**Background**
Hotels, clinics and trade fairs want visitors met at the door when no receptionist is free. The product is a screen-faced reception service robot. It drives up to visitors, turns its screen to them, talks, and carries video calls. The maker builds 1,000 a year. It assembles and tests in house, and buys from the usual machine shops, sheet-metal shops, foundries, moulders, printers, extruders and electronics houses.

**Goals**
- Serve seated and standing visitors: middle of the screen 0.85 to 1.1 m above the floor.
- Turn the screen at least 80 degrees to either side, in under 2 s, and nod over at least 20 degrees.
- Drive at 0.7 m/s, cross sills of 10 mm and climb 1:12 ramps.
- Work 8 hours on a charge, at 45 W on average.
- Stop short of a stair edge ahead.
- Feel a touch anywhere on the front of its base, and stop before the contact turns hard.

**Constraints**
- At most 550 mm wide, 500 mm long, 1,250 mm high and 28 kg.
- Dry indoor use among the public, children included. No gap at the moving neck may trap a finger.
- Without damage: 40 N backward at the top of the face, 200 N on the front of the base, 150 N on the stop button.
- Left standing free, it should not tip under 40 N at the top of the head.
- A latching emergency stop in a 22 mm panel hole takes the power from all motors, even if one contact fails. The robot then stays put on the ramp.
- The reception software needs a 10.1 inch touch panel, 229 x 149 mm.
- The existing dock has two contacts, 54 mm apart and 94 mm above the floor.
- A technician must reach the battery on site with hand tools, without removing the head.

---

## What the brief asks of the machine

I size wheels, brakes and chassis at the 28 kg limit.

- **Ramp.** 28 × 9.81 × 0.083 = 23 N along the slope. On 150 mm wheels that is 0.86 N m each.
- **Stair edge.** The robot must see the edge earlier than it needs to stop.
- **Push on the head.** 40 N acts 1.09 m above the floor, so it decides stability, neck bearings and stops.
- **Energy.** 8 h × 45 W = 360 Wh.

## A tall body on a small footprint

| Choice | Taken | Alternative | Why it loses |
|---|---|---|---|
| Wheels | two driven in front, two casters behind | driven axle in the middle, casters at both ends | on a rigid base, a caster on a 10 mm sill lifts the driven wheels |
| Facing a visitor | head pans | whole robot turns | the tail sweeps 333 mm from the axle's middle, into people beside it |
| Trunk | aluminium column, loose shells | shells carry the head | with the shells off for service, nothing would hold the head |
| Nod | worm gear | spur gears | only friction in the gears and motor would hold the head when power goes, unless a brake is added |

The battery lies between axle and casters, and a 1.8 kg steel block hangs between the casters. The casters stand 146 mm apart, as far as they can swivel inside the skirt. Two steel skids reach 73 mm ahead of the axle, 14 mm above the floor. They pass the sill and land when the robot has pitched 12 degrees.

## Driving, holding and stopping

Each wheel has a 3,000 rpm motor with a 30:1 gearhead: 100 rpm, or 0.785 m/s. A 12 mm axle in two 6001 bearings carries the wheel, so the gearhead takes torque only. With the whole 275 N on one tyre and 150 N sideways at the floor, the axle sees (275 × 13 + 150 × 75) / 84 = 176 MPa at its keyway, about half of its yield. Running straight bends it by 88 × 13 / 84 = 14 MPa, far below its fatigue limit.

| Axis | Needs | Rated / peak | Holds or slips |
|---|---|---|---|
| Wheel | 0.86 N m on the ramp | 2 / 5 N m | spring brake holds 1.8 N m |
| Pan | 0.15 N m (2 kg at 120 mm, up to speed in 0.2 s) | 0.6 / 1.5 N m | clutch slips at 1.7 N m |
| Tilt | 0.5 N m (1.3 kg, 40 mm ahead of the pin) | 1 / 2 N m | clutch slips at 2.3 N m |

Rated torque brakes with 2 × 2 / 0.075 = 53 N, or 1.9 m/s². From full speed that takes 162 mm, plus 31 mm for 40 ms of reaction. The front floor sensors look 250 mm ahead of the spot where each tyre stands.

I estimate the centre of mass 97 mm behind the axle and 244 mm high. The casters then lift at 9.81 × 97 / 244 = 3.9 m/s². Peak torque would give 4.8, so the controller must never brake with it.

## A front that gives way

Two toe caps slide 12 mm on shoulder screws, and an arch between them hangs on a hinge. Springs hold them out, and each opens a switch after 1 mm at the plunger. Near anything that camera or sonars see, the robot creeps at 0.12 m/s and stops in 5 mm. The arch moves 9 mm at its hem but hardly at all near its hinge.

## A neck that yields to hands

**Pan.** A 30 rpm motor drives a 20:60 gear pair: 60 degrees/s. The spindle runs in two 30 mm bearings, 37 mm apart. The 40 N push loads the upper one with 13.9 N m / 0.037 m = 380 N. A limit plate meets the column 6 degrees past each end of the range.

**Tilt.** A single-start worm turns a 40-tooth bronze wheel. Its lead angle of 4.6 degrees holds the head without power.

Tolerance rings under both output gears slip before a hand strips the teeth, yet above the motors' peaks. At slip the teeth see 1.7 / 0.03 / (8 × 0.42) = 17 MPa in the acetal and 2.3 / 0.016 / (7 × 0.8 × 0.39) = 66 MPa in the bronze, well under yield. But the rings slip only 13 and 15% above those peaks. Bore tolerances and creep of the acetal can use that up, so the slip torque must be measured, new and aged. Once the tilt ring slips, a peg on each yoke half stops the head. It takes (40 × 0.153 − 2.3) / 0.014 / 2 = 136 N, or about 25 MPa at its root.

The neck cover ends in a barrel of 58 mm radius about the tilt pin. It fills the notch under the head, and being round about the pin it keeps the same gap at every tilt.

## Pieces and how they are made

At 1,000 a year, moulds suit the curved skins. Sheet and bar stay on programmed machines.

| Pieces | Material | Process | What it asks of the shape |
|---|---|---|---|
| Shells, shield, toe caps, head frame, head and neck covers | PC-ABS | injection moulding | 2 to 3 mm walls, draft, cored bosses |
| Arch | PC | injection moulding | draft toward the front |
| Tilt yoke halves | PA6-GF30 | injection moulding, pin bearing seats bored | split in the plane of the worm |
| Base plate, caster bridge, nose bracket, head arms | steel S235, 3 mm | laser cut, bent where needed, zinc | inside radius of one thickness |
| Skids | steel S355, 5 mm | laser cut, bent, painted | same |
| Battery tray, control box, light brackets | steel DC01, 1.5 to 2 mm | laser cut, bent, zinc | clinch nuts for threads |
| Deck | aluminium 6061-T6, 5 mm | laser cut, anodised | flat |
| Chest bracket, screen carrier | aluminium 5052 | laser cut, bent, anodised | clinch nuts |
| Column | aluminium 6063-T6 | extruded | screw ports in its corners |
| Bearing blocks, neck housing | aluminium 6061-T6 | milled | bearing seats bored from one side |
| Axles, worm, tilt pin | steel C45 | turned, milled | shoulders for the bearings |
| Pan gear; worm wheel | acetal; phosphor bronze | turned, hobbed | straight-through teeth |
| Windows; screen bezel | acrylic; foam | laser cut | flat |

**Bought:** gearmotors, wheels, casters, bearings, a 25.6 V 15 Ah battery, touch panel, computers, camera and sensors.

## Power, stop and cables

The stop button has two contacts. Each alone takes the power from all motors and lets the wheel brakes fall. Computers, sensors and the fan stay on. Power and signals climb opposite sides of the column. The head's wires run down the spindle's 20 mm bore, where they twist as it pans, and form a loop at the tilt pin.

## Building and opening it

Wheel drives, tail, posts and deck come first. Column, chest, control box and head follow, then the battery, and the robot can be tested open. The front shell goes on past the neck, through a slot that is open to the rear. The rear shell closes it and brings the cover for that slot. For service the rear shell comes off first, then the front one, with the head in place. Four screws free the battery tray, which slides out to the right behind the wheel.

## Verdict on each target

| Target | Verdict |
|---|---|
| Size | met: 470 wide, about 432 long, 1,110 mm high at full upward tilt. The larger skirt called for below is still to be laid out within 550 × 500 |
| Mass | to be tested: 22 kg budgeted, perhaps 25 kg as built |
| Screen height | met: 0.98 to 1.01 m over the tilt range |
| Turn and nod | met: 90 degrees each way, about 1.7 s; 25 degrees of nod |
| Speed | met: 0.785 m/s |
| Sill | missed from rest, to be tested with a run-up: the skids clear it by 4 mm, but from rest the casters ask 100 N × 20 / 15 = 133 N to climb it, all that the wheels' peak torque gives. Casters of 75 mm must replace them, under a higher bridge and a larger skirt, at 100 N × 25.5 / 27.5 = 93 N. That asks a grip of 93 / (275 − 100) = 0.53 from the tyres, and their own climb 37.4 / 65 = 0.58, to be tested |
| Ramp | met: 2 N m rated and 1.8 N m braked, against 0.86 |
| 8 hours | met when new: 384 Wh / 45 W = 8.5 h. An aged pack will miss it. The pack must grow to 20 Ah, in a longer bay: worn to 80%, 20 × 25.6 × 0.8 / 45 = 9.1 h |
| Stair edge | met on paper on a level floor: 193 mm against 250. Down a ramp it must drive slower |
| Touch at the front | toe caps met near their guides, with 11 mm left for a 5 mm stop. Pushed at its outer edge, 50 mm beside these 22 mm long guides, a cap jams if friction passes 22 / (2 × 50) = 0.22, which steel on dry plastic can reach. Arch missed above about 90 mm from the floor, where too little travel remains. Missed too on the fixed shell above the caps and between them and the arch, where it is about 40 mm wide or more. At full speed no cap suffices. One bumper must cover the whole front and slide 12 mm wherever it is pushed, with its sonars and floor sensors riding along; full speed needs a scanner above it that sees a child's foot beyond 193 + 79 = 272 mm, as ten scans a second add up to 100 ms |
| Finger gap | met: under 5 mm at the barrel; the head stays over 25 mm above the shoulders |
| 40 N on the face | met at bearings (380 N against a static rating near 2,900) and stop pegs (25 MPa against about 100); the whole head to be tested |
| 200 N on the front | to be tested: the arch's two stops see 5.5 MPa, but toe caps and shell aren't worked out |
| 150 N on the stop | met at its bracket, 37 MPa against a yield of 140, with the robot steadied. Standing free, I estimate that 50 N held there tips it over its skids. The button must face up from a ledge between axle and casters, where a push can't tip the robot |
| Standing free under 40 N | missed: I estimate 30 N backward or sideways and 26 N forward over the skids; from behind, the casters lift at 21 N. Ballast to 28 kg, and casters and skids set farther out under a larger skirt, must keep every tipping edge over 40 × 1,110 / 275 = 161 mm from the centre of mass, also with the skids landed |
| Emergency stop | to be tested: by the circuit, either contact alone is enough |
| Panel, dock | met in size: the panel is 229 × 149 mm, the contacts are 54 mm apart and 94 mm up. They end about 4 mm inside the skin, so the dock's reach must still be measured |
| Battery access | met: eight screws free the rear shell and four the tray, with the head in place |
| 1,000 a year | suits these processes; not costed |

Three more weak spots need work. The tail has no bumper, so the robot reverses only to dock, at 0.1 m/s. The tail swings wide when the robot turns, so turns must keep to 0.1 / 0.333 = 0.3 rad/s, and to less under a larger skirt. In both, a rise in motor current must stop it. The wheel couplings pass 5 N m through one set screw on a flat, which needs an endurance test. The brakes hold through them, so their hubs must be keyed.

Open points:

- The model that follows has none of these changes yet.
- All of them hold up its release, the larger pack included.

design.py (build123d, millimetres) builds the pieces and their assembly, and ends with product, the parts list, where each made piece names the folder of its shop programs. Its other words: bodies: what moves as one, the first standing still; joins: how the copies of a body hold; joints: a tree, each at 0 in the pose drawn; stops: copies that meet at the end of a range; couples: gears, screws, belts and cables; followers: pushed along until they touch; rolls: how it runs on the floor; springs: their two ends; order: each copy with the way it comes from, and how far; show: about six seconds of the product at work; along: threaded on before the wire is fixed; yearly: how many are made in a year; spec: the ratings, loads, sizes and flows of such a product; drives: what moves each axis; harnesses: wires and cables with their ends, holds and runs, cut to length. Part 1 of 4:

FILE: design.py
"""X points forward, Y to the robot's left and Z up; the neck stands over the origin."""
import math
from functools import cache
from types import SimpleNamespace

from build123d import *


# ---- Axes and pose
PAN, TILT = -46, 8
PAN_RANGE, TILT_DOWN, TILT_UP = 90, 10, 15
AXLE_X, AXLE_Z, TRACK = 106, 75, 390
TILT_X, TILT_Z, HEAD_SET = 4, 940, 16  # the pin, and how far the head's seam lies ahead of it
CASTER_X, CASTER_Y = -144, 73  # as far apart as they can swivel under the skirt
SKID_X, SKID_LIFT, SKID_T, SKID_W = 179, 14, 5, 16  # anti-tip skids: they pass over a sill of 13, and land when the robot has pitched 12 degrees

# ---- Body skin. Guide rows: height, front, back, half width, x of the widest line, fullness in front and behind
TRUNK = [
    (5, 169, -211, 181, 106, 2.0, 2.4),
    (65, 175, -234, 195, 106, 2.0, 2.5),
    (130, 178, -222, 194, 106, 2.0, 2.6),
    (190, 179, -193, 177, 106, 2.1, 2.5),
    (245, 178, -143, 156, 92, 2.3, 2.4),
    (300, 172, -76, 138, 77, 2.7, 2.4),
    (400, 160, -34, 117, 62, 2.8, 2.6),
    (520, 147, -24, 108, 46, 3.1, 2.8),
    (630, 131, -26, 106, 25, 3.5, 2.6),
    (705, 115, -32, 106, 4, 4.1, 2.3),
    (760, 92, -48, 110, -18, 4.8, 2.2),
    (810, 75, -81, 116, -44, 5.4, 2.2),
    (846, 68, -100, 116, -54, 5.4, 2.2),
    (861, 51, -101, 105, -54, 4.6, 2.2),
    (861, 11, -86, 67, -54, 3.0, 2.1),
    (861, -30, -68, 20, -54, 2.0, 2.0),
]
# Wheel pod, about the axle: y, radius in front, above and behind
POD = [(151, 12, 12, 12), (152, 52, 52, 52), (157, 88, 88, 82), (178, 101, 97, 88), (208, 101, 95, 88), (229, 88, 84, 79), (234, 50, 50, 48), (235, 12, 12, 12)]
WALL, SKIRT_Z, POD_BLEND = 3, 16, 16
SEAM, LAP, LAP_DEPTH, LAP_PLAY = 0.1, 3, 1.5, 0.25  # the shells meet in a stepped seam along their widest line
DRAFT_SAG, DRAFT_RUN = 1.6, 28  # each half falls away from its parting at 3 degrees
CREASE_AT, CREASE_ANGLE, HOOD_TAPER, HOOD_DROP = (88, 686), 48, 0.002, 0.25  # above the crease the shoulders lean in

# ---- What the skin shows
SHIELD_WALL, COVER_GAP = 3, 0.2
SHIELD_VIEW = 50  # the shield's edge is drawn as seen from this far round the side: across, height
SHIELD_EDGE = [(146, 275), (131, 277), (114, 286), (98, 303), (72, 357), (47, 426), (23, 503), (0, 581), (-33, 671), (-54, 716), (-82, 764), (-97, 800), (-106, 846)]
ARCH_EDGE = [(0, 244), (33, 239), (61, 222), (84, 189), (104, 130), (113, 64), (116, 10)]  # y, z
ARCH_PROUD, ARCH_ROUND, ARCH_WALL, ARCH_GAP, ARCH_SUNK = 7.5, 10, 2.2, 1.3, 1.5
TOE_X, TOE_Y, TOE_W, TOE_Z, TOE_HEM, TOE_GAP = 164, 159, 68, 129, 20.5, 1.2
TOE_LIPS, TOE_LIP_R, TOE_MOUTH = 67.2, 76.5, 71  # the lips beside a toe cap end blunt: width between them, radius about the axle, width past them
SLOT_Z, SLOT_W, SLOT_H, SLOT_FLOOR = 681, 188, 40, 86
LENSES = [(-48, 11), (7, 11), (32, 8)]  # y, diameter
PANE_Z, PANE_TOP, PANE_BOTTOM, PANE_H, PANE_FLOOR = 637, 49, 41, 28, 117
EMBLEM_AT, EMBLEM_D, EMBLEM_LEAN = (81, 0, 766), 60, 20
SONAR_Z, SONAR_Y, SONAR_D = 384, 13.5, 16
ARCH_SONAR_Z, SIDE_SONAR_AT, LOOKOUT_EYE, ARCH_EYE_D = 190, (62, 156), (83, 156), 18
PRESENCE_D = 14
GRILLE_CENTRE, GRILLE_R, GRILLE_PITCH, GRILLE_SLOT, GRILLE_ROWS = (76, 146), 53, 4.2, 2.2, 19
GRILLE_BARS = [((60, 185), (-60, 196)), ((56, 189), (-35, 234)), ((67, 190), (7, 271)), ((79, 190), (57, 285)), ((92, 190), (90, 285))]  # x, z
GRILLE_BAR, GRILLE_REACH = 3.6, 14
TAIL_LINE = [(-196, 95), (-160, 95), (-118, 96), (-72, 97), (-46, 100), (-24, 110), (0, 135), (16, 160)]  # x, z of the rump's hem, a groove for its step
MIC_AT, MIC_PITCH, MIC_HOLE = (-2, -56), 36, 2  # four microphones round a fifth, on the right shoulder
ROOF_Z, ROOF_LEAN = 843.6, 11.3  # the inside of the shoulders, on the axis of the neck
NAPE_LINE, NAPE_TAB = [(-10, 848.7), (-30, 852.7), (-45, 856), (-53.8, 858)], (-70, 854.3)  # x, z of the cover behind the neck, and of its tab under the rear shell
BUTTON_AT, BUTTON_LEAN = (-30, 62, 852.8), 10.5
NECK_D, NECK_WALL, NECK_FOOT, NECK_SCREW_Z = 60, 2, 830, 897
NECK_PLAY = 1.2
PANE = 2  # acrylic sheet

# ---- Head, about its seam at the height of the tilt pin. Guide rows: x, top, bottom, half width, fullness, swell of the ears
HEAD_RIM = (0, 169, -51, 134, 5.4, 5)
HEAD_FRONT = [HEAD_RIM, (20, 167, -50, 133, 5.4, 5), (38, 159, -46, 130, 6.2, 1), (42, 151, -40, 127, 8, 0)]
HEAD_BACK = [HEAD_RIM, (-34, 167, -50, 133, 4.6, 5), (-62, 149, -46, 116, 3.8, 1), (-80, 112, -22, 74, 3.4, 0), (-81, 72, 36, 20, 2, 0)]
HEAD_WALL, FACE_X = 2.5, 42
GLASS_W, GLASS_H, GLASS_Z, GLASS_FULLNESS = 248, 185, 55.5, 8.5
LIT_W, LIT_H, LIT_Z = 217, 136, 52.5
GLASS_T, GLASS_ROOM, BEZEL_T = 1, 1, 1
PANEL_W, PANEL_H, PANEL_T, PANEL_HOLES = 229, 149, 5, (176, 120)
EYE_Z, EYE_D = 139, 6
EAR_Z, EAR_H, EAR_X, EAR_HOLE, EAR_PITCH, EAR_ROWS, EAR_COLUMNS = 56, 134, 36, 1.7, 3.4, 37, 7
# The neck cover ends in a barrel about the tilt pin. It fills the notch under the head at every tilt, so that no gap takes a finger
BARREL_R, BARREL_W, BARREL_CHEEK, BARREL_RIM, BARREL_LEAN = 58, 61, 3.2, 30, 5  # its rim lies so far under the pin and leans forward
NOTCH_FRONT, NOTCH_BACK, NOTCH_FLARE = 38, 49, 2.6  # its ends from the pin, and how far each side widens to the seam

# ---- Chassis
BASE_Z, BASE_T = 24, 3
FLOOR = BASE_Z + BASE_T
BASE_EDGE = [(139, 122), (130, 145), (130, 178), (82, 178), (62, 164), (-56, 158), (-100, 136)]
DECK_Z, DECK_T = 115, 5
DECK_TOP = DECK_Z + DECK_T
DECK_EDGE = [(92, 36), (141, 36), (141, 76), (85, 138), (-100, 138), (-145, 112)]
POSTS, POST_D = [(x, y) for x in (72, -92) for y in (124, -124)], 16
COLUMN_X, COLUMN, COLUMN_WALL, COLUMN_PORTS, COLUMN_TOP = 40, 40, 6, 28, 735
COLUMN_SIDE_WALL, TAIL_POSTS = 3, [(-136, 36), (-136, -36)]
FOOT, FOOT_T, FOOT_HOLES = 90, 6, 70
COLUMN_Z, COLUMN_FRONT, COLUMN_BACK = DECK_TOP + FOOT_T, COLUMN_X + COLUMN / 2, COLUMN_X - COLUMN / 2
BATTERY, BATTERY_X, TRAY_T, TRAY_L, STRAP_W = (110, 230, 78), -26, 1.5, 308, 48
TRAY_SCREWS = [(BATTERY_X + x, y) for x in (12, -12) for y in (146, -146)]  # beside the deck: tray, battery and strap slide out to the right, behind the wheel
BATTERY_ROOF = FLOOR + TRAY_T + BATTERY[2] + 2.8
CASTER_H, CASTER_D, CASTER_TRAIL, CASTER_HOLES = 66, 50, 16, 38
BRIDGE_SCREWS, BRIDGE_RISER_X, BRIDGE_RISER_Y = [(-93, 28), (-93, -28)], -108, 44
TAIL_X, TAIL_Z, TAIL_SCREW_Y, CONTACT_Y, INSULATOR_SCREW_Y = -202, 94, 59, 27, 46
TAIL_WEIGHT, TAIL_WEIGHT_X, TAIL_WEIGHT_SCREWS = (90, 56, 45), -159, [(-135, 0), (-172, 0)]  # between the casters: it holds them down when the robot brakes or is pushed from behind
# The front floor sensors look out through open holes of the arch, at the floor 250 ahead of each tyre.
LOOKOUT_AT, LOOKOUT_ROLL, LOOKOUT_BEND, LOOKOUT_RISE, LOOKOUT_SCREWS = (81, 159), 38, 47, 21, [(6, -13), (-6, -13)]
SNOUT_D, SNOUT_L = 8, 25
TAIL_FLOOR_SENSORS = [(-185, 54), (-185, -54)]
SENSOR_HOLES = 26  # the floor sensors and the dock receivers share a case
DOCK_EYES = [(y, 126) for y in (-37, 0, 37)]  # over the charging contacts
NOSE_X, NOSE_SCREWS = 141, [(120, 62), (120, -62)]
SONAR_HOLES, SONAR_H = 58, 15
SIDE_SONAR_HOLES, SIDE_SONAR_PLUG, SIDE_SONAR_H = [(-14, 0), (-38, 0)], -26, 13.6
BOX_SCREWS, FAN_X, FAN_HOLES, BOX_TOP = [(x, y) for x in (-118, -32) for y in (112, -112)], -60, 32, 185
SPEAKER_X, SPEAKER_Y, SPEAKER_Z, SPEAKER_HOLES, SPEAKER_SCREWS = 24, 125, 212, 46, [(-16, 111), (16, 111)]
BELLY_X, BELLY_SCREWS = 135, (315, 333)
COMPUTER, COMPUTER_Z, COMPUTER_SCREWS = (38, 116, 116), 490, (424, 556)
CHEST_X, CHEST_SCREWS, CAMERA_SCREW_Y, PRESENCE_Y = COLUMN_FRONT + 2, (615, 720), 47, 26
BACK_X, BACK_LEVELS, BACK_SCREW_Y, BACK_FEET = -14, (400, 570), 38, 36
SHELL_BOSSES = [(x, side * y, z) for x, y, z in ((NOSE_X, 93, 197), (BELLY_X, 52, 384), (CHEST_X, 70, 724)) for side in (1, -1)]
SHIELD_STUDS = [(156, 0, 322), (135, 50, 480), (135, -50, 480), (117, 55, 600), (117, -55, 600)]
SHOULDER_SCREWS = [(30, y, 805) for y in (76, -76)]  # they join the two shells
TRUNK_FINGERS, POD_FINGERS = (5.3, 6.3, 7.2, 8.2, 9.6), (25, 115)  # the lap is forked by fingers of the rear shell: guide rows; heights
SPRUE_Z = 440  # the front shell is fed under the shield, the rear shell under the rating plate
RATING_X, RATING_LEAN, RATING_W, RATING_H, RATING_T = -30, 8, 44, 30, 0.5
CLIP_LEVELS = (215, 350, 470, 610)

# ---- Bumpers. Both toe caps slide on shoulder screws, and the arch between them swings on a hinge at its top.
# Within 0.5 m of what camera or sonars see, the robot creeps at 0.12 m/s. A bumper switch then stops it in 5, with 10 ms to react
TOE_TRAVEL, TOE_SEAT, TOE_GUIDE, TOE_SCREWS = 12, 170, 22, [(174, 54), (174, 96)]  # stroke; x of the spring's seat, length of the guide; y, z
TOE_BACK = [(TOE_X - 13, TOE_Z), (TOE_X, 106), (TOE_X, 44), (TOE_X - 13, 21)]  # x, z of the floor of a cap's pocket
TOE_SPRING = (0.5, 7, 7, 23, 18)  # wire, outside, coils, free and fitted length; the arch has two of them too
TOE_SWITCH, PLUNGER_OUT, PLUNGER_TRAVEL = (171.5, AXLE_Z), 23, 13  # y, z
GUIDE_D, GUIDE_BOSS, INSERT = 4, 7.6, (3, 4, 5.7)  # the screws' shoulder; their inserts' thread, outside and length
HINGE_X, HINGE_Z, HINGE, HINGE_T, HINGE_HOLES = 164, 241, 40, 1, (24, 26)
ARCH_SWING, ARCH_FLOOR, ARCH_TRAY_Z, ARCH_SWITCH_Z = 2.3, 143, 112, 100  # 9 at the hem; a tray of the front shell behind it seats springs and switch
ARCH_GUIDES, ARCH_STOPS, ARCH_STOP_D = [(75, 70), (-75, 70)], [(40, 36), (-40, 36)], 6  # y, z
BUMPER_SWITCHES = [*[(TOE_X, side * TOE_SWITCH[0], TOE_SWITCH[1]) for side in (1, -1)], (ARCH_FLOOR, 0, ARCH_SWITCH_Z)]

# ---- Wheel drive, along y from the middle of the axle
WHEEL_D, WHEEL_W = 150, 24
MOTOR_D, MOTOR_TAIL, MOTOR_FACE, MOTOR_PCD, MOTOR_PILOT = 42, 8, 116, 35, 25
BLOCK_Y, BLOCK_T, BLOCK_W, BLOCK_DOWN, BLOCK_UP = MOTOR_FACE, 60, 40, AXLE_Z - FLOOR, 21
BEARING_6001 = (12, 28, 8, 17.1)  # bore, outside, width, inner ring
AXLE_BEARINGS = (153, 168)
BLOCK_SCREWS, CAP_T, COUPLING_D = (26, 44), 2, 20
COUPLING_SCREWS = {"motor": (3, 126), "axle": (4, 144)}  # height of the flat, y
HUB_Y, HUB_END, KEY_Y, KEY = BLOCK_Y + BLOCK_T, 203, 190, (4, 16, 2.5)  # DIN 6885 A 4 x 4 x 16, 2.5 deep in the shaft

# ---- Pan joint
SHELF_T, HOUSING, HOUSING_H, HOUSING_LIP, LID_T = 5, 50, 46, 2, 3
HOUSING_Z = COLUMN_TOP + SHELF_T
HOUSING_TOP = HOUSING_Z + HOUSING_H
HOUSING_SCREWS = [(x, y) for x in (15, -15) for y in (20.5, -20.5)]
BEARING_6806 = (30, 42, 7, 34)
SPINDLE_D, SPINDLE_BORE, SPINDLE_TOP, LIMIT_Z, LIMIT_T = 30, 20, 837, 725, 2
PAN_MODULE, PAN_TEETH, PAN_PINION_TEETH, PAN_GEAR_Z, PAN_GEAR_T = 1, 60, 20, 795, 8
PAN_CLUTCH = (SPINDLE_D, 32, 6)  # a tolerance ring under the gear slips at 1.7 N m: bore, outside, width
PAN_RING_DEPTH = PAN_CLUTCH[2] + 0.3
PAN_MOTOR_Y, PAN_MOTOR_HOLES = -PAN_MODULE * (PAN_TEETH + PAN_PINION_TEETH) / 2 - 0.1, 17
PAN_STOP, LIMIT_R, HOME_SCREW = PAN_RANGE + 6, 26, (-24, -9)

# ---- Tilt joint
YOKE_R, YOKE_FLAT, YOKE_WALL, YOKE_FOOT, YOKE_TOP = 27, 18.5, 2.5, 805, 966
YOKE_PIN_Z, YOKE_GRIP, YOKE_CLAMP, YOKE_SLIT = 821, 30, 20, 0.7  # four screws draw the halves onto the spindle, across a slit
YOKE_SCREWS, YOKE_SEAT = [*[(x, YOKE_PIN_Z + z * YOKE_CLAMP / 2) for x in (19.5, -19.5) for z in (1, -1)], (-19.5, 880), (17, 960)], 3
WORM_MODULE, WORM_D, WORM_L, WORM_WHEEL_TEETH, WORM_WHEEL_T = 0.8, 10, 16, 40, 7
WORM_X = TILT_X - (WORM_D + WORM_MODULE * WORM_WHEEL_TEETH) / 2
WORM_LEAD, WORM_ANGLE = math.pi * WORM_MODULE, math.degrees(math.atan(WORM_MODULE / WORM_D))
SPUR_MODULE, SPUR_TEETH, SPUR_Z, SPUR_T, SPUR_HUB = 0.5, 24, 903, 5, 5
TILT_MOTOR_X, TILT_MOTOR_Z, TILT_MOTOR_D, TILT_MOTOR_L, TILT_MOTOR_HOLES = WORM_X + SPUR_MODULE * SPUR_TEETH, 897, 20, 46, 15
BEARING_694, WORM_BEARINGS = (4, 11, 4, 6.2), (916, 955)
BEARING_6800, PIN_BEARING_Y = (10, 19, 5, 12.9), 11
PIN_D, PIN_SHOULDER, PIN_FLATS, PIN_COLLAR_Y, ARM_T = 10, 21, 7, 6, 3
ARM_BORE, ARM_ACROSS = PIN_D + 0.08, PIN_FLATS + 0.08  # the arms slip on, and the end screws clamp them to the pin's shoulders
TILT_CLUTCH = (PIN_D, 11.5, 12)  # a tolerance ring in the worm wheel slips at 2.3 N m, or 145 N on the worm: bore, outside, width
TILT_RING_Z = PIN_COLLAR_Y - TILT_CLUTCH[2]
TILT_STOP_R, TILT_STOP_D, TILT_OVERRUN = 14, 6, 1.5  # a peg on each yoke half then stops its arm
CARRIER_X, CARRIER_T = 26, 2.5
CARRIER_SCREWS = [(y, z) for y in (90, -90) for z in (137, -29)]
ARM_SCREWS = [(37, -8), (37, 8)]
HEAD_SCREWS, HEAD_SCREW_X = [(y, z) for y in (60, -60) for z in (150, -35)], 20
TABLET_Z, TABLET_HOLES = 88, (110, 56)
EAR_SPEAKER_X, EAR_SPEAKER_Y, EAR_SPEAKER_HOLES = 10, 116, 52

# ---- Blind threads (size, depth), bores and flats
POST_THREAD, COLUMN_THREAD, BLOCK_THREAD, AXLE_THREAD = (5, 13), (5, 13), (5, 12), (4, 9)
HOUSING_THREAD, LIMIT_THREAD, PIN_THREAD, CONTACT_THREAD, WEIGHT_THREAD = (4, 9), (3, 7), (4, 10), (4, 10), (6, 15)
BLOCK_BORE, HOUSING_BORE, PAN_GEAR_BORE, SPUR_BORE, WHEEL_BORE, LEAD_IN = MOTOR_PILOT + 0.03, 38, 30.1, 4.04, 10.04, 0.5
SPUR_HUB_D, FLAT_L, WORM_FLAT = 10, 6, 1.5
BLOCK_SEAT, HOUSING_SEAT, YOKE_CUP = (bearing[1] + 0.02 for bearing in (BEARING_6001, BEARING_6806, BEARING_6800))  # G7: the outer rings slide in
END_FLOAT = 0.15  # of each pair of outer rings

JOURNAL, WASHER_T = 0.01, 2  # shafts stand this much over their bearings' bores, the worm's half as much: m5
NUT_HOLE = {3: 4.2, 4: 5.4, 5: 6.4, 6: 8.7}  # self-clinching nuts, wherever a sheet is thinner than its screw
NUT_BODY = {3: (6.3, 1.5), 4: (7.9, 2), 5: (8.7, 2), 6: (11, 4)}

# ---- Boards: length, width, and their screws' spacing
BOARD_T, SPACER, SIDE_SPACER, ARCH_SPACER, PRESENCE_SPACER = 1.6, 10, 25, 27, 35
POWER_BOARD, POWER_AT = (116, 90, 108, 82), (-76, -49)
MOTION_BOARD, MOTION_AT = (116, 90, 108, 82), (-76, 49)
NECK_BOARD, NECK_BOARD_AT = (100, 64, 92, 52), (57, 660)
EMBLEM_BOARD_D, EMBLEM_SCREWS = 54, [(11, 4), (-11, 4)]
MIC_BOARD, MIC_GASKET_T = (46, 46, 4), 4  # board and gasket: length, width, corner radius


def sin(degrees):
    return math.sin(math.radians(degrees))


def cos(degrees):
    return math.cos(math.radians(degrees))


def tan(degrees):
    return math.tan(math.radians(degrees))


def both_sides(half):
    """An outline from its half on +y."""
    return [*half, *[(x, -y) for x, y in reversed(half)]]


def corners(length, width, at=(0, 0)):
    return [(at[0] + i * length / 2, at[1] + j * width / 2) for i in (1, -1) for j in (1, -1)]


def around(radius, angles):
    return [(radius * cos(a), radius * sin(a)) for a in angles]


def hat(foot, leg, low, high):
    return [(-foot, low), (-leg, low), (-leg, high), (leg, high), (leg, low), (foot, low)]


def strip(plane, line, thickness, width, middle=0):
    """Bent sheet: its middle line on a plane, and its width across that plane. The inside radius is one thickness."""
    return SimpleNamespace(plane=plane.offset(middle), line=line, thickness=thickness, width=width)


# ---- Bent sheet
CASTER_BRIDGE = strip(Plane.XZ, [(-84, FLOOR + 1.5), (BRIDGE_RISER_X, FLOOR + 1.5), (BRIDGE_RISER_X, CASTER_H + 1.5), (TAIL_X + 1.5, CASTER_H + 1.5), (TAIL_X + 1.5, 137)], 3, 204)
BATTERY_TRAY = strip(Plane.XZ, [(BATTERY_X + x, z) for x, z in hat(0, BATTERY[0] / 2 + 1.75, FLOOR + 24, FLOOR + TRAY_T / 2)[1:-1]], TRAY_T, TRAY_L)
BATTERY_STRAP = strip(Plane.YZ, hat(TRAY_L / 2, BATTERY[1] / 2 + 1.75, FLOOR + 1.5 * TRAY_T, BATTERY_ROOF + TRAY_T / 2), TRAY_T, STRAP_W, BATTERY_X)
CONTROL_BOX = strip(Plane.YZ, hat(118, 101, DECK_TOP + 0.75, BOX_TOP - 0.75), 1.5, 124, POWER_AT[0])
NOSE_BRACKET = strip(Plane.XZ, [(110, DECK_TOP + 1.5), (NOSE_X - 1.5, DECK_TOP + 1.5), (NOSE_X - 1.5, 205)], 3, 204)
LOOKOUT_BRACKET = strip(Plane.XZ, [(1.5, -19), (1.5, 0), (1.5 + (LOOKOUT_RISE + 8) * sin(LOOKOUT_BEND), (LOOKOUT_RISE + 8) * cos(LOOKOUT_BEND))], 3, 36)
SKID = strip(Plane.XZ, [(84, BASE_Z - SKID_T / 2), (133, BASE_Z - SKID_T / 2), (152, SKID_LIFT + SKID_T / 2), (SKID_X, SKID_LIFT + SKID_T / 2)], SKID_T, SKID_W)
SPEAKER_BRACKET = strip(Plane.YZ, [(103, DECK_TOP + 1), (SPEAKER_Y - 1, DECK_TOP + 1), (SPEAKER_Y - 1, SPEAKER_Z + 30)], 2, 60)
BELLY_BRACKET = strip(Plane.XZ, [(COLUMN_FRONT + 1, 305), (COLUMN_FRONT + 1, 348), (BELLY_X - 1, 348), (BELLY_X - 1, 398)], 2, 124)
CHEST_BEND = (CHEST_X - 1, 748)
CHEST_BRACKET = strip(Plane.XZ, [(CHEST_X - 1, 606), CHEST_BEND, (CHEST_BEND[0] - 26 * sin(EMBLEM_LEAN), CHEST_BEND[1] + 26 * cos(EMBLEM_LEAN))], 2, 180)
BACK_BRACKET = strip(Plane.XZ, [(x, z) for z, x in hat(45, 24, COLUMN_BACK - 1, BACK_X + 1)], 2, 96)
SCREEN_CARRIER = strip(Plane.XY, [(x, y) for y, x in hat(0, EAR_SPEAKER_Y - CARRIER_T / 2, -2, CARRIER_X + CARRIER_T / 2)[1:-1]], CARRIER_T, 178, 54)
HEAD_ARM = strip(Plane.XY, [(-TILT_STOP_R - 4, PIN_SHOULDER + ARM_T / 2), *[(HEAD_SET + CARRIER_X - ARM_T / 2, y) for y in (PIN_SHOULDER + ARM_T / 2, 43)]], ARM_T, 26)

# ---- Frames
NECK = Rot(0, 0, PAN)
PIVOT = NECK * Pos(TILT_X, 0, TILT_Z) * Rot(0, -TILT, 0)
HEAD = PIVOT * Pos(HEAD_SET, 0, 0)
DRIVES = [Pos(AXLE_X, 0, AXLE_Z) * Rot(0, 0, turn) for turn in (0, 180)]
SPEAKERS = [Pos(SPEAKER_X, 0, 0) * Rot(0, 0, turn) for turn in (0, 180)]
CASTERS = [Pos(CASTER_X, y, 0) for y in (CASTER_Y, -CASTER_Y)]
EMBLEM = Plane(EMBLEM_AT, x_dir=(0, 1, 0), z_dir=(cos(EMBLEM_LEAN), 0, sin(EMBLEM_LEAN)))
EMBLEM_SEAT = EMBLEM.offset((Vector(CHEST_BEND[0], 0, CHEST_BEND[1]) - EMBLEM.origin).dot(EMBLEM.z_dir) + 1)
X, Y, Z = Vector(1, 0, 0), Vector(0, 1, 0), Vector(0, 0, 1)
LOOKOUTS = [Pos(NOSE_X, side * LOOKOUT_AT[0], LOOKOUT_AT[1]) * Rot(side * LOOKOUT_ROLL, 0, 0) for side in (1, -1)]
LOOKOUT_FACE = Plane((1.5 + LOOKOUT_RISE * sin(LOOKOUT_BEND), 0, LOOKOUT_RISE * cos(LOOKOUT_BEND)), x_dir=Y, z_dir=(-cos(LOOKOUT_BEND), 0, sin(LOOKOUT_BEND))).offset(1.5)
SIDE_SONARS = [Plane((NOSE_X + SIDE_SPACER, side * SIDE_SONAR_AT[0], SIDE_SONAR_AT[1]), x_dir=side * Y, z_dir=X) for side in (1, -1)]
ROOF = Plane((0, 0, ROOF_Z), x_dir=(cos(ROOF_LEAN), 0, -sin(ROOF_LEAN)), z_dir=(sin(ROOF_LEAN), 0, cos(ROOF_LEAN)))
MIC_PLANE = ROOF.shift_origin(ROOF.from_local_coords(MIC_AT)).offset(-MIC_GASKET_T)  # the top of the board
RATING_SEAT = Plane((RATING_X, 0, SPRUE_Z), x_dir=Y, z_dir=(-cos(RATING_LEAN), 0, sin(RATING_LEAN)))
MICS = [*corners(MIC_PITCH, MIC_PITCH), (0, 0)]
ALONG_Y = Rot(-90, 0, 0)  # turns a piece's axis from z to y
CUT = Mode.SUBTRACT

# ---- Sockets of the bought units, each about its unit: plug, mouth, way out, way of the row, width, height and depth
SOCKETS = {
    "Wheel motor": {"plug": ("Micro-Fit 2x5", (0, -27, -101), -Y, X, (18, 9, 9)), "brake": ("JST XH 2", (0, -27, -88), -Y, X, (9, 7.5, 9))},
    "Pan motor": {"plug": ("JST PH 6", (0, 0, -69), -Z, X, (16, 6, 6))},
    "Tilt motor": {"plug": ("JST ZH 6", (0, 0, -TILT_MOTOR_L - 4), -Z, Y, (12, 5, 5))},
    "Battery": {"plug": ("XT30", (-40, -BATTERY[1] / 2 - 1.5, 50), -Y, Z, (13, 8, 7))},
    "Bumper switch": {"plug": ("JST PH 2", (0, 0, -12), -Z, Y, (7, 6, 5))},
    **dict.fromkeys(("Floor sensor", "Front floor sensor", "Dock receiver"), {"plug": ("JST PH 3", (0, 0, 13), Z, X, (10, 6, 5))}),
    "Ultrasonic sensor": {"plug": ("JST PH 4", (0, -2, -6), -Z, X, (12, 6, 6))},
    "Side sonar": {"plug": ("JST PH 3", (SIDE_SONAR_PLUG, 0, -6), -Z, X, (10, 6, 6))},
    "Presence sensor": {"plug": ("JST PH 3", (-42, 0, -6), -Z, X, (10, 6, 6))},
    "Depth camera": {"plug": ("USB-C", (45, -16, 12), -Y, X, (11, 5, 5))},
    "Navigation computer": {
        "supply": ("JST XH 2", (-42, -61, 16), -Y, X, (9, 7.5, 5)),
        "audio": ("JST PH 4", (0, -61, 22), -Y, X, (12, 6, 5)),
        "motion": ("JST PH 3", (42, -61, 16), -Y, X, (10, 6, 5)),
        "microphones": ("JST GH 8", (-44, 61, 16), Y, X, (13, 6, 5)),
        "network": ("JST GH 4", (-26, 61, 16), Y, X, (8, 6, 5)),
        "neck": ("JST PH 3", (26, 61, 16), Y, X, (10, 6, 5)),
        "camera": ("USB-A", (44, 59, 20), Y, X, (14, 7, 5)),
    },
    "Tablet board": {
        "body": ("JST PH 6", (-42, -32, 4.6), -Y, X, (16, 6, 8)),
        "panel": ("DF13 2x10", (32, 0, 6.6), Z, Y, (16, 6, 5)),
        "camera": ("FFC 24", (0, 30, 3.1), Y, X, (16, 3, 5)),
        "left": ("PicoBlade 2", (-59, -14, 3.8), -X, Y, (6, 4.4, 5)),
        "right": ("PicoBlade 2", (59, -14, 3.8), X, Y, (6, 4.4, 5)),
    },
    "Touch panel": {"plug": ("DF13 2x10", (-74, TABLET_Z - LIT_Z, -PANEL_T - 5), -Z, Y, (16, 6, 5))},
    "Face camera": {"plug": ("FFC 24", (0, 0, -12), -Z, X, (15, 3, 5))},
}


# ======== Features
def block(xs, ys, zs, mode=Mode.ADD):
    with Locations([tuple(sum(span) / 2 for span in (xs, ys, zs))]):
        Box(*(abs(b - a) for a, b in (xs, ys, zs)), mode=mode)


def rod(diameter, start, way, length, mode=Mode.ADD):
    with Locations(Plane(start, z_dir=way)):
        Cylinder(diameter / 2, length, align=(Align.CENTER, Align.CENTER, Align.MIN), mode=mode)


def holes(plane, spots, diameter, depth):
    """Round holes that reach this far to both sides of the plane."""
    with Locations(plane), Locations(*spots):
        Cylinder(diameter / 2, 2 * depth, mode=CUT)


def tapped(plane, spots, size, depth):
    """Blind threads below the plane, over a deeper tap drill."""
    core = size - PITCH[size]
    for spot in spots:
        place = plane.from_local_coords(spot)
        rod(size, place, -plane.z_dir, depth, CUT)
        rod(core, place, -plane.z_dir, depth + 3, CUT)


def sockets(unit):
    for _, mouth, out, row, (width, height, depth) in SOCKETS[unit].values():
        with Locations(Plane(mouth, x_dir=row, z_dir=out)):
            Box(width, height, depth, align=(Align.CENTER, Align.CENTER, Align.MAX))
            Box(width - 1.4, height - 1.2, 3, align=(Align.CENTER, Align.CENTER, Align.MAX), mode=CUT)


def outline(plane, points, radius=0):
    with BuildSketch(plane) as sketch:
        with BuildLine():
            Polyline(*points, close=True)
        make_face()
        if radius:
            fillet(vertices(), radius)
    return sketch.sketch


def window(plane, at, length, width, radius, depth):
    extrude(rounded(plane, at, length, width, radius), depth, both=True, mode=CUT)


def rounded(plane, at, length, width, radius):
    with BuildSketch(plane) as sketch:
        with Locations(at):
            RectangleRounded(length, width, radius)
    return sketch.sketch


def prism(sketch, way, length, both=False):
    with BuildPart() as body:
        extrude(sketch, length, dir=way, both=both)
    return body.part


def cone(diameter, start, way, length, draft=1.0):
    """A drafted boss or core pin that widens along its way."""
    return Solid.make_cone(diameter / 2, diameter / 2 + length * tan(draft), length, Plane(start, z_dir=way))


def flared(plane, at, length, width, radius, depth, draft=1.5):
    """A drafted pad or pocket with round corners that widens from the plane; depth runs along its normal."""
    more = abs(depth) * tan(draft)
    ends = rounded(plane, at, length, width, radius), rounded(plane.offset(depth), at, length + 2 * more, width + 2 * more, radius + more)
    return Solid.make_loft([end.wire() for end in ends], ruled=True)


def turned(profile):
    """Revolves (diameter, z) about Z."""
    revolve(outline(Plane.XZ, [(d / 2, z) for d, z in profile]), Axis.Z)


def ring_profile(bore, outside, length, edge=0.3):
    e = edge
    return [(bore + 2 * e, 0), (outside - 2 * e, 0), (outside, e), (outside, length - e), (outside - 2 * e, length), (bore + 2 * e, length), (bore, length - e), (bore, e)]


def bent(sheet):
    with BuildPart() as body:
        with BuildSketch(sheet.plane):
            with BuildLine():
                FilletPolyline(*sheet.line, radius=1.5 * sheet.thickness)
            trace(line_width=sheet.thickness)
        extrude(amount=sheet.width / 2, both=True)
    return body.part


BACKLASH = 0.1  # of the module, off each gear


def teeth(plane, module, count, helix=0):
    """Involute teeth of 20 degrees, one of them on the x axis."""
    pitch = module * count / 2 / cos(helix)
    base, root, tip = pitch * cos(20), pitch - 1.25 * module, pitch + module
    involute = lambda r: math.degrees(math.tan(a := math.acos(min(base / r, 1))) - a)
    half = lambda r: 90 / count - math.degrees(BACKLASH * module / 2 / pitch) + involute(pitch) - involute(r)
    radii = [max(base, root) + (tip - max(base, root)) * share for share in (0, 0.45, 1)]
    spot = lambda r, side, turn=0: around(r, [turn + side * half(r)])[0]
    with BuildSketch(plane) as sketch:
        with BuildLine() as tooth:
            for side in (1, -1):
                ThreePointArc(*[spot(r, side) for r in radii])
                if root < base:
                    Line(spot(root, side), spot(base, side))
            Line(spot(tip, -1), spot(tip, 1))
            Line(spot(root, 1), spot(root, -1, 360 / count))
            add([edge.rotate(Axis.Z, 360 * k / count) for edge in tooth.edges() for k in range(1, count)])
        make_face()
    return sketch.sketch


PITCH = {2: 0.4, 2.5: 0.45, 3: 0.5, 4: 0.7, 5: 0.8, 6: 1}  # ISO 261, coarse


# ======== Sculpted bodies
def between(rows, v):
    """The row at v on the smooth curve that the guide rows span; v counts rows."""
    rows = [[2 * a - b for a, b in zip(rows[0], rows[1])], *rows, [2 * a - b for a, b in zip(rows[-1], rows[-2])]]
    k = max(0, min(int(v), len(rows) - 4))
    t = v - k
    weights = ((1 - t) ** 3, 3 * t**3 - 6 * t * t + 4, -3 * t**3 + 3 * t * t + 3 * t + 1, t**3)
    return [sum(w * size for w, size in zip(weights, column)) / 6 for column in zip(*rows[k : k + 4])]


def oval(turn, fullness):
    """A point of the unit oval; fullness 2 is a circle, 9 nearly a square."""
    c, s = math.cos(turn), math.sin(turn)
    k = (abs(c) ** fullness + abs(s) ** fullness) ** (-1 / fullness)
    return c * k, s * k


def bow(turn, fullness):
    """Half an oval that runs on straight past its widest line."""
    return oval(turn, fullness) if abs(turn) < math.pi / 2 else (math.pi / 2 - abs(turn), math.copysign(1, turn))


def sag(depth):
    return DRAFT_SAG * (1 - math.exp(-depth / DRAFT_RUN) if depth > 0 else depth / DRAFT_RUN)


def trunk_point(way, turn, v):
    """A point of the front (way 1) or rear (-1) half of the trunk, and how far its draft takes it in."""
    z, front, back, half, widest, full_front, full_back = between(TRUNK, v)
    c, s = bow(turn, full_front if way > 0 else full_back)
    depth = c * (front - widest if way > 0 else widest - back)
    above = (widest + depth * (way > 0) - CREASE_AT[0]) * sin(CREASE_ANGLE) + (z - CREASE_AT[1]) * cos(CREASE_ANGLE)
    above = 4 * math.log1p(math.exp(above / 4))
    return Vector(widest + way * depth, way * half * s * (1 - HOOD_TAPER * above), z - HOOD_DROP * above), sag(depth)


def pod_point(way, turn, v):
    y, front, top, back = between(POD, v)
    c, s = bow(turn, 2)
    depth = c * (front if way > 0 else back)
    return Vector(AXLE_X + way * depth, y, AXLE_Z - way * s * top), sag(depth)


def lifted(point, way, turn, v, out):
    """The point that stands out from a skin by that much."""
    along = point(way, turn + 0.001, v)[0] - point(way, turn - 0.001, v)[0]
    up = point(way, turn, v + 0.001)[0] - point(way, turn, v - 0.001)[0]
    place, draft = point(way, turn, v)
    return place + along.cross(up).normalized() * (out - draft)


def lofted(rings, closed=False):
    """A solid through rings of points, with flat ends; open rings are shut by a chord."""
    for ring in (rings[0], rings[-1]):
        normal = sum((a.cross(b) for a, b in zip(ring, ring[1:] + ring[:1])), Vector()).normalized()
        level = sum(p.dot(normal) for p in ring) / len(ring)
        ring[:] = [p + normal * (level - p.dot(normal)) for p in ring]
    curves = [Edge.make_spline(ring, periodic=closed, parameters=list(range(len(ring) + closed))) for ring in rings]
    return Solid.make_loft([Wire([c] if closed else [c, Edge.make_line(c @ 1, c @ 0)]) for c in curves])


def half_body(point, rows, way, out, steps):
    return lofted([[lifted(point, way, math.pi * (i / steps - 0.5), k / 3, out) for i in range(-2, steps + 3)] for k in range(3 * len(rows) - 2)])


@cache
def trunk(way, out):
    return half_body(trunk_point, TRUNK, way, out, 32)


@cache
def hull(way, out):
    """Half of the trunk with both pods blended in. It runs a little past the parting and below the skirt, where it has draft."""
    pod = half_body(pod_point, POD, way, out, 12)
    with BuildPart() as body:
        add([trunk(way, out), pod, pod.mirror(Plane.XZ)])
        with Locations((AXLE_X - way * (200 + LAP + (3.2 if way > 0 else 1.5)), 0, 90)):
            Box(400, 600, 210, mode=Mode.SUBTRACT)
        split(bisect_by=Plane.XY.offset(SKIRT_Z - 7))
        roots = [e for e in edges() if 30 < (e @ 0.5).Z < 165 and way * ((e @ 0.5).X - AXLE_X) > 5 and abs((e @ 0.5).Y) < 215]
        fillet(roots, POD_BLEND - out)
    return body.part


def head_point(way, turn, v):
    x, top, bottom, half, fullness, swell = between(HEAD_FRONT if way > 0 else HEAD_BACK, v)
    c, s = oval(turn, fullness)
    z = (top + bottom) / 2 - c * (top - bottom) / 2
    return Vector(x, way * s * (half + swell * max(0, 1 - ((z - EAR_Z) / 85) ** 2) ** 2), z), 0


@cache
def head_body(way, out):
    """The front (way 1) or back (-1) of the head, from a little past the parting."""
    rows = len(HEAD_FRONT if way > 0 else HEAD_BACK)
    return lofted([[lifted(head_point, way, math.pi * i / 40, k / 4, out) for i in range(80)] for k in range(-1, 4 * rows - 3)], closed=True)


def glass_outline(plane, more=0):
    with BuildSketch(plane) as sketch:
        with BuildLine():
            spots = [oval(math.pi * i / 48, GLASS_FULLNESS) for i in range(96)]
            Spline(*[(c * (GLASS_W / 2 + more), GLASS_Z + s * (GLASS_H / 2 + more)) for c, s in spots], periodic=True)
        make_face()
    return sketch.sketch


def arch_prism(inset, draft, back=130):
    """The arch's outline, set in by so much where it meets the belly. It narrows forward by its draft."""
    edge = [Vector(*spot) for spot in [*ARCH_EDGE[::-1], *[(-y, z) for y, z in ARCH_EDGE[1:]]]]
    inward = [(edge[min(k + 1, len(edge) - 1)] - edge[max(k - 1, 0)]).cross(-Z).normalized() for k in range(len(edge))]
    with BuildPart() as body:
        for x in (back, 200):
            with BuildSketch(Plane.YZ.offset(x)):
                with BuildLine():
                    curve = Spline(*[p + n * (inset + (x - 165) * tan(draft)) for p, n in zip(edge, inward)])
                    Line(curve @ 0, curve @ 1)
                make_face()
        loft(ruled=True)
    return body.part


@cache
def arch_body(wall):
    """The dark cushion on the belly, or with a wall the room in it."""
    with BuildPart() as body:
        add(arch_prism(wall, 2))
        add(Pos(ARCH_PROUD - wall, 0, 0) * trunk(1, 0), mode=Mode.INTERSECT)
        fillet([e for e in edges() if (e @ 0.5).X > 150 and (e @ 0.5).Z > SKIRT_Z], ARCH_ROUND - wall)
    return body.part


@cache
def past_parting(way, shift):
    """All that lies in front of (way 1) or behind (-1) the shells' parting, which is shifted forward by so much."""
    line = [trunk_point(1, math.pi / 2, k / 2)[0] for k in range(25)]
    line = [(AXLE_X + shift, -60), (AXLE_X + shift, -25), *[(p.X + shift, p.Z) for p in line], *[(TRUNK[-1][4] + shift, z) for z in (862, 890, 920)]]
    with BuildPart() as body:
        with BuildSketch(Plane.XZ):
            with BuildLine():
                Spline(*line)
                Polyline(line[-1], (way * 300, line[-1][1]), (way * 300, line[0][1]), line[0])
            make_face()
        extrude(amount=290, both=True)
    return body.part


def under_skirt(way):
    """What lies under the shells' lower edge, which rises by its draft from the parting."""
    edge = [(AXLE_X + way * run, SKIRT_Z + run * tan(0.6)) for run in (-20, 360)]
    return prism(outline(Plane.XZ, [*edge, (edge[1][0], -50), (edge[0][0], -50)]), Y, 260, both=True)


def box_of(xs, ys, zs):
    return Solid.make_box(*(abs(b - a) for a, b in (xs, ys, zs)), Plane((min(xs), min(ys), min(zs))))


# ======== Mouldings. Each is its skin, less its inside, its recesses, its side openings and its drilled holes
def moulding(skin, inside, recesses=(), side_openings=None, drilled=()):
    return SimpleNamespace(skin=skin, inside=inside, recesses=list(recesses), side_openings=side_openings or {}, drilled=drilled)


def moulded(form):
    with BuildPart() as piece:
        add(form.skin)
        add(form.inside, mode=CUT)
        for recess in form.recesses:
            add(recess, mode=CUT)
        if form.drilled:
            add([Solid.make_cylinder(d / 2, depth, Plane(at, z_dir=way)) for d, at, way, depth in form.drilled], mode=CUT)
        if form.side_openings:
            add([opening for side in form.side_openings.values() for opening in side], mode=CUT)
    return piece.part


def pane_outline(plane, more=0):
    top, bottom, high = PANE_TOP / 2 + more, PANE_BOTTOM / 2 + more, PANE_H / 2 + more
    return outline(plane, [(-bottom, -high), (bottom, -high), (top, high), (-top, high)], 4 + more)


def pane_pocket(x, more):
    seat = Plane.YZ.shift_origin((0, 0, PANE_Z))
    return Solid.make_loft([pane_outline(seat.offset(x + run), more + run * tan(6)).wire() for run in (0, 22)], ruled=True)


def slot_pocket(x, more):
    return flared(Plane.YZ.offset(x), (0, SLOT_Z), SLOT_W + 2 * more, SLOT_H + 2 * more, SLOT_H / 2 - 2 + more, 48)


def behind_toe(shift):
    """What lies behind the floor of a toe cap's pocket, when that is shifted forward."""
    line = [(x + shift, z) for x, z in TOE_BACK]
    return prism(outline(Plane.XZ, [(130, 170), (line[0][0], 170), *line, (line[-1][0], -30), (130, -30)]), Y, 270, both=True)


def toe_room(side):
    """The pocket in a pod that its toe cap slides in, less the cap's guides."""
    pocket, mouth = (flared(Plane.YZ.offset(TOE_X - 14), (side * (TOE_Y + TOE_W / 2), TOE_Z - 75), width, 150, 3, 64, 0.6) for width in (TOE_LIPS, TOE_MOUTH))
    lips = Solid.make_cylinder(TOE_LIP_R, TRACK, Plane((AXLE_X, 0, AXLE_Z), x_dir=-X, z_dir=side * Y))
    return pocket.fuse(mouth.cut(lips)).cut(behind_toe(0), *[cone(8.4, (TOE_SEAT, side * y, z), -X, 10) for y, z in TOE_SCREWS])


def neck_slot(more):
    """The opening for the neck. It runs out backward, so that the front shell comes off with the head in place."""
    half, flare = NECK_D / 2 + NECK_PLAY + more, 80 * tan(3)
    with BuildPart() as body:
        with BuildSketch(Plane.XY.offset(NECK_FOOT)):
            with BuildLine():
                ThreePointArc((1, half), (half, 0), (1, -half))
                Polyline((1, -half), (-79, -half - flare), (-79, half + flare), (1, half))
            make_face()
        extrude(amount=32)
    return body.part


def pilot(diameter, mouth, body, floor):
    """The cored hole for a tapping screw, from its mouth forward to a floor under the body's face."""
    face = max(hit.X for hit, _ in body.find_intersection_points(Axis(mouth, X)))
    return cone(diameter, Vector(mouth) - X, X, round(face - floor - mouth[0], 1) + 1, -0.55)


def hinge_bosses(way):
    """Where the upper (way 1) or lower (-1) leaf of the arch's hinge is screwed."""
    return [(HINGE_X - HINGE_T, side * HINGE_HOLES[0] / 2, HINGE_Z + way * HINGE_HOLES[1] / 2) for side in (1, -1)]


@cache
def front_shell_form():
    guides = [Vector(TOE_SEAT - TOE_GUIDE, side * y, z) for y, z in TOE_SCREWS for side in (1, -1)]
    tray = arch_prism(-ARCH_GAP - WALL, -0.6) & flared(Plane.YZ.offset(ARCH_FLOOR - WALL), (0, 0), 300, 2 * ARCH_TRAY_Z, 3, 50, 3)
    with BuildPart() as inside:
        add(past_parting(-1, SEAM))
        add(hull(-1, -LAP_DEPTH).cut(past_parting(-1, -LAP), box_of((0, 200), (-260, 260), (0, SKIRT_Z + 2))), mode=CUT)  # the lap
        add(hull(1, -WALL))
        add([slot_pocket(SLOT_FLOOR - 2.5, 2.2), pane_pocket(PANE_FLOOR - 2.5, 2)], mode=CUT)
        add(cone(EMBLEM_D + 3, EMBLEM.offset(-PANE - 2.5).origin, EMBLEM.z_dir, 8, EMBLEM_LEAN + 3), mode=CUT)
        add([cone(7.6, boss, X, 42, 0.6) for boss in SHELL_BOSSES + SHOULDER_SCREWS], mode=CUT)
        add([cone(12, Vector(stud) - 2.5 * X, X, 24) for stud in SHIELD_STUDS], mode=CUT)
        add([tray, *[cone(6.2, boss, X, 16, 0.6) for boss in hinge_bosses(1)]], mode=CUT)
        add([flared(Plane.YZ.offset(TOE_X - WALL), (side * y, AXLE_Z), 24, high, 3, 45, 3) for y, high in ((169, 60), (222, 40)) for side in (1, -1)], mode=CUT)  # webs that the toe caps land on
        add([cone(8.4, guide, X, TOE_GUIDE - 3, 0.6) for guide in guides], mode=CUT)
        add([cone(3.8, guide - X, X, TOE_GUIDE + 1, -0.55) for guide in guides])
        add([pilot(2.45, boss, trunk(1, 0), 3) for boss in hinge_bosses(1)])
        add(neck_slot(0))
        add([pilot(3.05, boss, trunk(1, 0), 3.2) for boss in SHELL_BOSSES + SHOULDER_SCREWS])
    recesses = [
        under_skirt(1),
        [slot_pocket(SLOT_FLOOR, 0), pane_pocket(PANE_FLOOR, 0), cone(EMBLEM_D + 0.4, EMBLEM.offset(-PANE).origin, EMBLEM.z_dir, 8, EMBLEM_LEAN + 3)],
        [cone(7.4, stud, X, 24) for stud in SHIELD_STUDS] + [toe_room(side) for side in (1, -1)],
        arch_prism(-ARCH_GAP, -0.6, ARCH_FLOOR),
        [cone(TOE_SPRING[1] + 1, (ARCH_FLOOR - 1, *spot), X, 2) for spot in ARCH_GUIDES],
        [
            flared(Plane.YZ.offset(SLOT_FLOOR - 4), (0, SLOT_Z), 130, 22, 6, 6, 3),
            flared(Plane.YZ.offset(PANE_FLOOR - 4), (0, PANE_Z), 28, 18, 4, 6, 3),
            cone(EMBLEM_D - 14, EMBLEM.origin - 16 * X, X, 30, 3),
            *[cone(SONAR_D + 0.6, (150, y, SONAR_Z), X, 14) for y in (SONAR_Y, -SONAR_Y)],
            *[cone(3.2, Vector(stud) - 3.5 * X, X, 5) for stud in SHIELD_STUDS],
            *[flared(Plane.YZ.offset(ARCH_FLOOR - WALL - 1), (y, z + 0.4), GUIDE_D + 0.6, GUIDE_D + 1.8, 2, 4) for y, z in ARCH_GUIDES],
            *[cone(10.2, Vector(switch) - (WALL + 1) * X, X, 5) for switch in BUMPER_SWITCHES],
        ],
    ]
    from_above = [cone(12.6, (*BUTTON_AT[:2], 845), Z, 30)]
    from_above += [cone(MIC_HOLE, MIC_PLANE.from_local_coords((*spot, MIC_GASKET_T)) - 6 * Z, Z, 40, 0.6) for spot in MICS]
    drilled = [(8, (200, 0, SPRUE_Z), -X, 56), *[(GUIDE_D + 0.2, guide + TOE_GUIDE * X, -X, TOE_GUIDE + 2) for guide in guides]]  # the sprue, under the shield, and the guides
    return moulding(hull(1, 0), inside.part, recesses, {"+Z": from_above}, drilled)


def make_front_shell():
    return moulded(front_shell_form())

def grille_slots(slot):
    """Four columns of curved slots in the left side. Each widens outward by its draft."""
    axis, slots = Axis((GRILLE_CENTRE[0], 0, GRILLE_CENTRE[1]), Y), []
    for first, second in zip(GRILLE_BARS, GRILLE_BARS[1:]):
        column = offset(outline(Plane.XZ, [*second, *first[::-1]]), -GRILLE_BAR / 2, kind=Kind.INTERSECTION)
        for radius in (GRILLE_R + row * GRILLE_PITCH for row in range(GRILLE_ROWS)):
            middle = (column & Edge.make_circle(radius, Plane(axis.position, x_dir=-Z, z_dir=Y))).edge() @ 0.5
            skin = max(hit.Y for hit, _ in trunk(-1, 0).find_intersection_points(Axis(middle, Y)))
            section = both_sides([(depth, slot / 2 + depth * tan(0.6)) for depth in (-GRILLE_REACH, GRILLE_REACH)])
            ring = Solid.revolve(outline(Plane(axis.position + (0, skin, radius), x_dir=Y, z_dir=X), section).face(), 360, axis)
            slots += (ring & prism(column, Y, 220)).solids()
    return slots


def tail_line():
    with BuildSketch(Plane.XZ) as sketch:
        with BuildLine():
            upper = Spline(*[(x - 0.5, z + 1.1) for x, z in TAIL_LINE])
            lower = Spline(*[(x + 0.5, z - 1.1) for x, z in TAIL_LINE])
            Line(upper @ 0, lower @ 0)
            Line(upper @ 1, lower @ 1)
        make_face()
    return sketch.sketch


def lap_fingers():
    """Ribs inside the left wall of the rear shell, which reach over the front shell's lap."""
    roots = [(lifted(trunk_point, 1, math.pi / 2, v, -WALL - 0.6), 40) for v in TRUNK_FINGERS]
    for z in POD_FINGERS:
        wall = max((hit for hit, _ in hull(1, -WALL).find_intersection_points(Axis((AXLE_X + 1, 0, z), Y))), key=Y.dot)
        roots.append((Vector(AXLE_X, wall.Y - 0.6, z), 22))
    fingers = []
    for root, length in roots:
        shape = [(3.5, -1.2), (1, 0), (-LAP - 1.2, 0), (-LAP - 1.2, 2), (-length, 2), (-length, -6), (3.5, -4)]
        blade = prism(outline(Plane(root), shape), Z, 2, both=True)
        fingers.append(blade & flared(Plane.YZ.offset(root.X + 4), (root.Y, root.Z), 30, 1.4, 0.3, -length - 6, 0.6))
    return fingers


@cache
def rear_shell_form(slot=GRILLE_SLOT):
    wells = [Vector(BACK_X, y, z) for z in BACK_LEVELS for y in (BACK_SCREW_Y, -BACK_SCREW_Y)]
    rebate, fingers = hull(-1, LAP_PLAY - LAP_DEPTH), lap_fingers()
    with BuildPart() as inside:
        add(past_parting(1, -SEAM))
        add(rebate & past_parting(1, -LAP - 0.4))
        add(hull(-1, -WALL))
        add([cone(14, well, -X, 30) for well in wells], mode=CUT)
        add([cone(12.4, well, -X, 102, 0.55) for well in SHOULDER_SCREWS], mode=CUT)
        add([cone(15.6, (TAIL_X - 0.5, y, z), -X, 20, 12) for y, z in DOCK_EYES], mode=CUT)
        add([*fingers, *[finger.mirror(Plane.XZ) for finger in fingers]], mode=CUT)
        add(flared(Plane.YZ.offset(TAIL_X), (0, TAIL_Z), 139, 35, 10.5, -30, 3), mode=CUT)
        add(prism(rounded(RATING_SEAT.offset(-WALL), (0, 0), RATING_W + 2 * WALL, RATING_H + 2 * WALL, 6), -X, 5), mode=CUT)
    recesses = [
        under_skirt(-1),
        [*[cone(9.5, well - 2.5 * X, -X, 30) for well in wells], flared(Plane.YZ.offset(TAIL_X - 2.5), (0, TAIL_Z), 134, 30, 8, -30, 3)],
        [*[cone(8.2, Vector(well) - 2.5 * X, -X, 108, 0.55) for well in SHOULDER_SCREWS], *[flared(Plane.YZ.offset(TAIL_X), eye, 12, 11, 5, -24, 12) for eye in DOCK_EYES]],
        [
            *[cone(4.8, (TAIL_X + 1, y, TAIL_Z), -X, 5) for y in (TAIL_SCREW_Y, -TAIL_SCREW_Y, INSULATOR_SCREW_Y, -INSULATOR_SCREW_Y)],
            flared(Plane.YZ.offset(TAIL_X + 1), (0, TAIL_Z), 78, 21, 4, -5, 3),  # main switch and charging contacts
            *[cone(4.2, Vector(well) + X, -X, 5) for well in SHOULDER_SCREWS],
            cone(37, (BACK_X - 2, 0, BACK_LEVELS[1]), -X, 14, 3),  # stop button
            prism(rounded(RATING_SEAT, (0, 0), RATING_W, RATING_H, 3), -X, 5),
        ],
    ]
    left = [*grille_slots(slot), *prism(Pos(0, 50, 0) * tail_line(), Y, 160).cut(rebate).solids()]
    skin = hull(-1, 0).fuse(*[cone(16, Vector(well) + X, -X, 84, 0.55) for well in SHOULDER_SCREWS])
    drilled = [(9.5, RATING_SEAT.origin - 20 * X, X, 26), *[(5.2, well - 44 * X, X, 48) for well in wells]]
    return moulding(skin, inside.part, recesses, {"+Y": left, "-Y": [s.mirror(Plane.XZ) for s in left]}, drilled)


def make_rear_shell():
    return moulded(rear_shell_form())


def make_rating_plate():
    with BuildPart() as piece:
        extrude(rounded(Plane.XY, (0, 0), RATING_W - 0.8, RATING_H - 0.8, 2.6), RATING_T)
    return piece.part


def nape_cover_form():
    """It fills the slot behind the neck, and is cemented under the crest of the rear shell."""
    (front, low), (back, high), (end, under) = NAPE_LINE[0], NAPE_LINE[-1], NAPE_TAB
    top = [*NAPE_LINE, (back - 0.1, high - WALL), NAPE_TAB]
    below = [(20, low - WALL - 6), *[(x, z - WALL) for x, z in NAPE_LINE[:-1]], (back, high - WALL - 2.2), (end, under - 2.2), (-100, under - 2.2)]
    with BuildPart() as skin:
        extrude(outline(Plane.XZ, [*top, (end - 0.3, 835), (front + 0.3, 835)]), 40, both=True)
        add(neck_slot(-0.3), mode=Mode.INTERSECT)
        add(cone(NECK_D + 2 * NECK_PLAY - 0.6, (0, 0, NECK_FOOT), Z, 40), mode=CUT)
    return moulding(skin.part, prism(outline(Plane.XZ, [*below, (-100, 820), (20, 820)]), Y, 60, both=True))


def make_nape_cover():
    return moulded(nape_cover_form())


@cache
def chest_shield_form():
    view = Vector(cos(SHIELD_VIEW), sin(SHIELD_VIEW), 0)
    with BuildPart() as half:
        with BuildSketch(Plane(view * 115, x_dir=view.cross(Z), z_dir=-view)):
            with BuildLine():
                Spline(*SHIELD_EDGE)
                Polyline(SHIELD_EDGE[-1], (-106, 900), (200, 900), (200, 274), SHIELD_EDGE[0])
            make_face()
        extrude(amount=220, dir=view - Z * tan(3), both=True)
        split(bisect_by=Plane.ZX)
    with BuildPart() as inside:
        block((-90, 215), (-155, 155), (235, 885))
        add(half.part.fuse(half.part.mirror(Plane.XZ)), mode=CUT)
        add(past_parting(-1, 1.5) & box_of((-88, 213), (-153, 153), (237, 883)))
        add(trunk(1, COVER_GAP))
        add([cone(6.2, stud, X, 24, 0.6) for stud in SHIELD_STUDS], mode=CUT)
        add([pilot(2.45, stud, trunk(1, COVER_GAP), 0) for stud in SHIELD_STUDS])
    x, z = CREASE_AT
    above_crease = prism(outline(Plane.XZ, [(x - 170, z + 4 + 170 * tan(CREASE_ANGLE)), (x, z + 4), (x + 60, z), (x + 60, 880)]), Y, 140, both=True)
    recesses = [above_crease, [slot_pocket(SLOT_FLOOR - 2, 0.1), pane_pocket(PANE_FLOOR, 0.1)]]
    sonar = [(SONAR_D + 1, (180, y, SONAR_Z), -X, 28) for y in (SONAR_Y, -SONAR_Y)]
    return moulding(trunk(1, COVER_GAP + SHIELD_WALL) & box_of((-85, 210), (-150, 150), (250, 875)), inside.part, recesses, drilled=sonar)


def make_chest_shield():
    return moulded(chest_shield_form())


@cache
def arch_window_form():
    """The middle bumper. It stands in an opening of the front shell, and swings into it."""
    guides = [Vector(ARCH_FLOOR - 1 + TOE_SPRING[4], *spot) for spot in ARCH_GUIDES]
    stops = [(ARCH_FLOOR + (HINGE_Z - z + ARCH_STOP_D / 2) * sin(ARCH_SWING), y, z) for y, z in ARCH_STOPS]
    pegs = [*hinge_bosses(-1), *stops, (ARCH_FLOOR + PLUNGER_OUT, 0, ARCH_SWITCH_Z)]
    with BuildPart() as inside:
        add((Pos(-ARCH_SUNK, 0, 0) * trunk(1, 0)) & box_of((110, 200), (-150, 150), (8, 290)))
        add(arch_body(ARCH_WALL))
        add([*[cone(ARCH_STOP_D, peg, X, 36, 0.6) for peg in pegs], *[cone(GUIDE_BOSS, guide, X, 24, 0.6) for guide in guides]], mode=CUT)
        add([pilot(2.45 if k < 2 else 3.6, tuple(peg), arch_body(0), ARCH_WALL) for k, peg in enumerate(pegs + guides)])
        for guide in guides:
            rod(INSERT[1], guide - X, X, INSERT[2] + 2)
    eyes = [(side * y, z + 0.4) for y, z in ((SONAR_Y, ARCH_SONAR_Z), SIDE_SONAR_AT, LOOKOUT_EYE) for side in (1, -1)]  # they sink as the arch swings
    return moulding(arch_body(0).cut(under_skirt(1)), inside.part, [[cone(ARCH_EYE_D, (166, *eye), X, 22) for eye in eyes]])


def make_arch_window():
    return moulded(arch_window_form())


@cache
def toe_cap_form():
    """The left bumper. It slides into its pocket in the pod, past the tyre, and presses its switch."""
    pod = lambda out: half_body(pod_point, POD, 1, out, 12)
    guides, striker = [Vector(TOE_SEAT + TOE_SPRING[4], *spot) for spot in TOE_SCREWS], (TOE_X + PLUNGER_OUT, *TOE_SWITCH)
    top = TOE_Z - TOE_GAP
    sleeve = lambda wall: flared(Plane.YZ.offset(TOE_X - 4), (TOE_Y + TOE_W / 2, (top + TOE_HEM) / 2), TOE_W - 2 * (TOE_GAP + wall), top - TOE_HEM - 2 * wall, 3.2 - wall, 50, -0.6)
    with BuildPart() as inside:
        add(behind_toe(TOE_TRAVEL))
        add(flared(Plane.YZ.offset(TOE_X + TOE_TRAVEL - 1), (TRACK / 2, AXLE_Z), WHEEL_W + 4, 160, 1, -20, 3))
        add(pod(-2.5) & sleeve(2))
        add([cone(5.6, striker, X, 20, 0.6), *[cone(GUIDE_BOSS, guide, X, 20, 0.6) for guide in guides]], mode=CUT)
        add(pilot(3, striker, pod(0), 2.6))
        for guide in guides:
            rod(INSERT[1], guide - X, X, 8.6)
    return moulding(pod(0) & sleeve(0), inside.part)


def make_left_toe_cap():
    return moulded(toe_cap_form())


def make_right_toe_cap():
    with BuildPart() as piece:
        add(make_left_toe_cap())
        mirror(about=Plane.XZ, mode=Mode.REPLACE)
    return piece.part
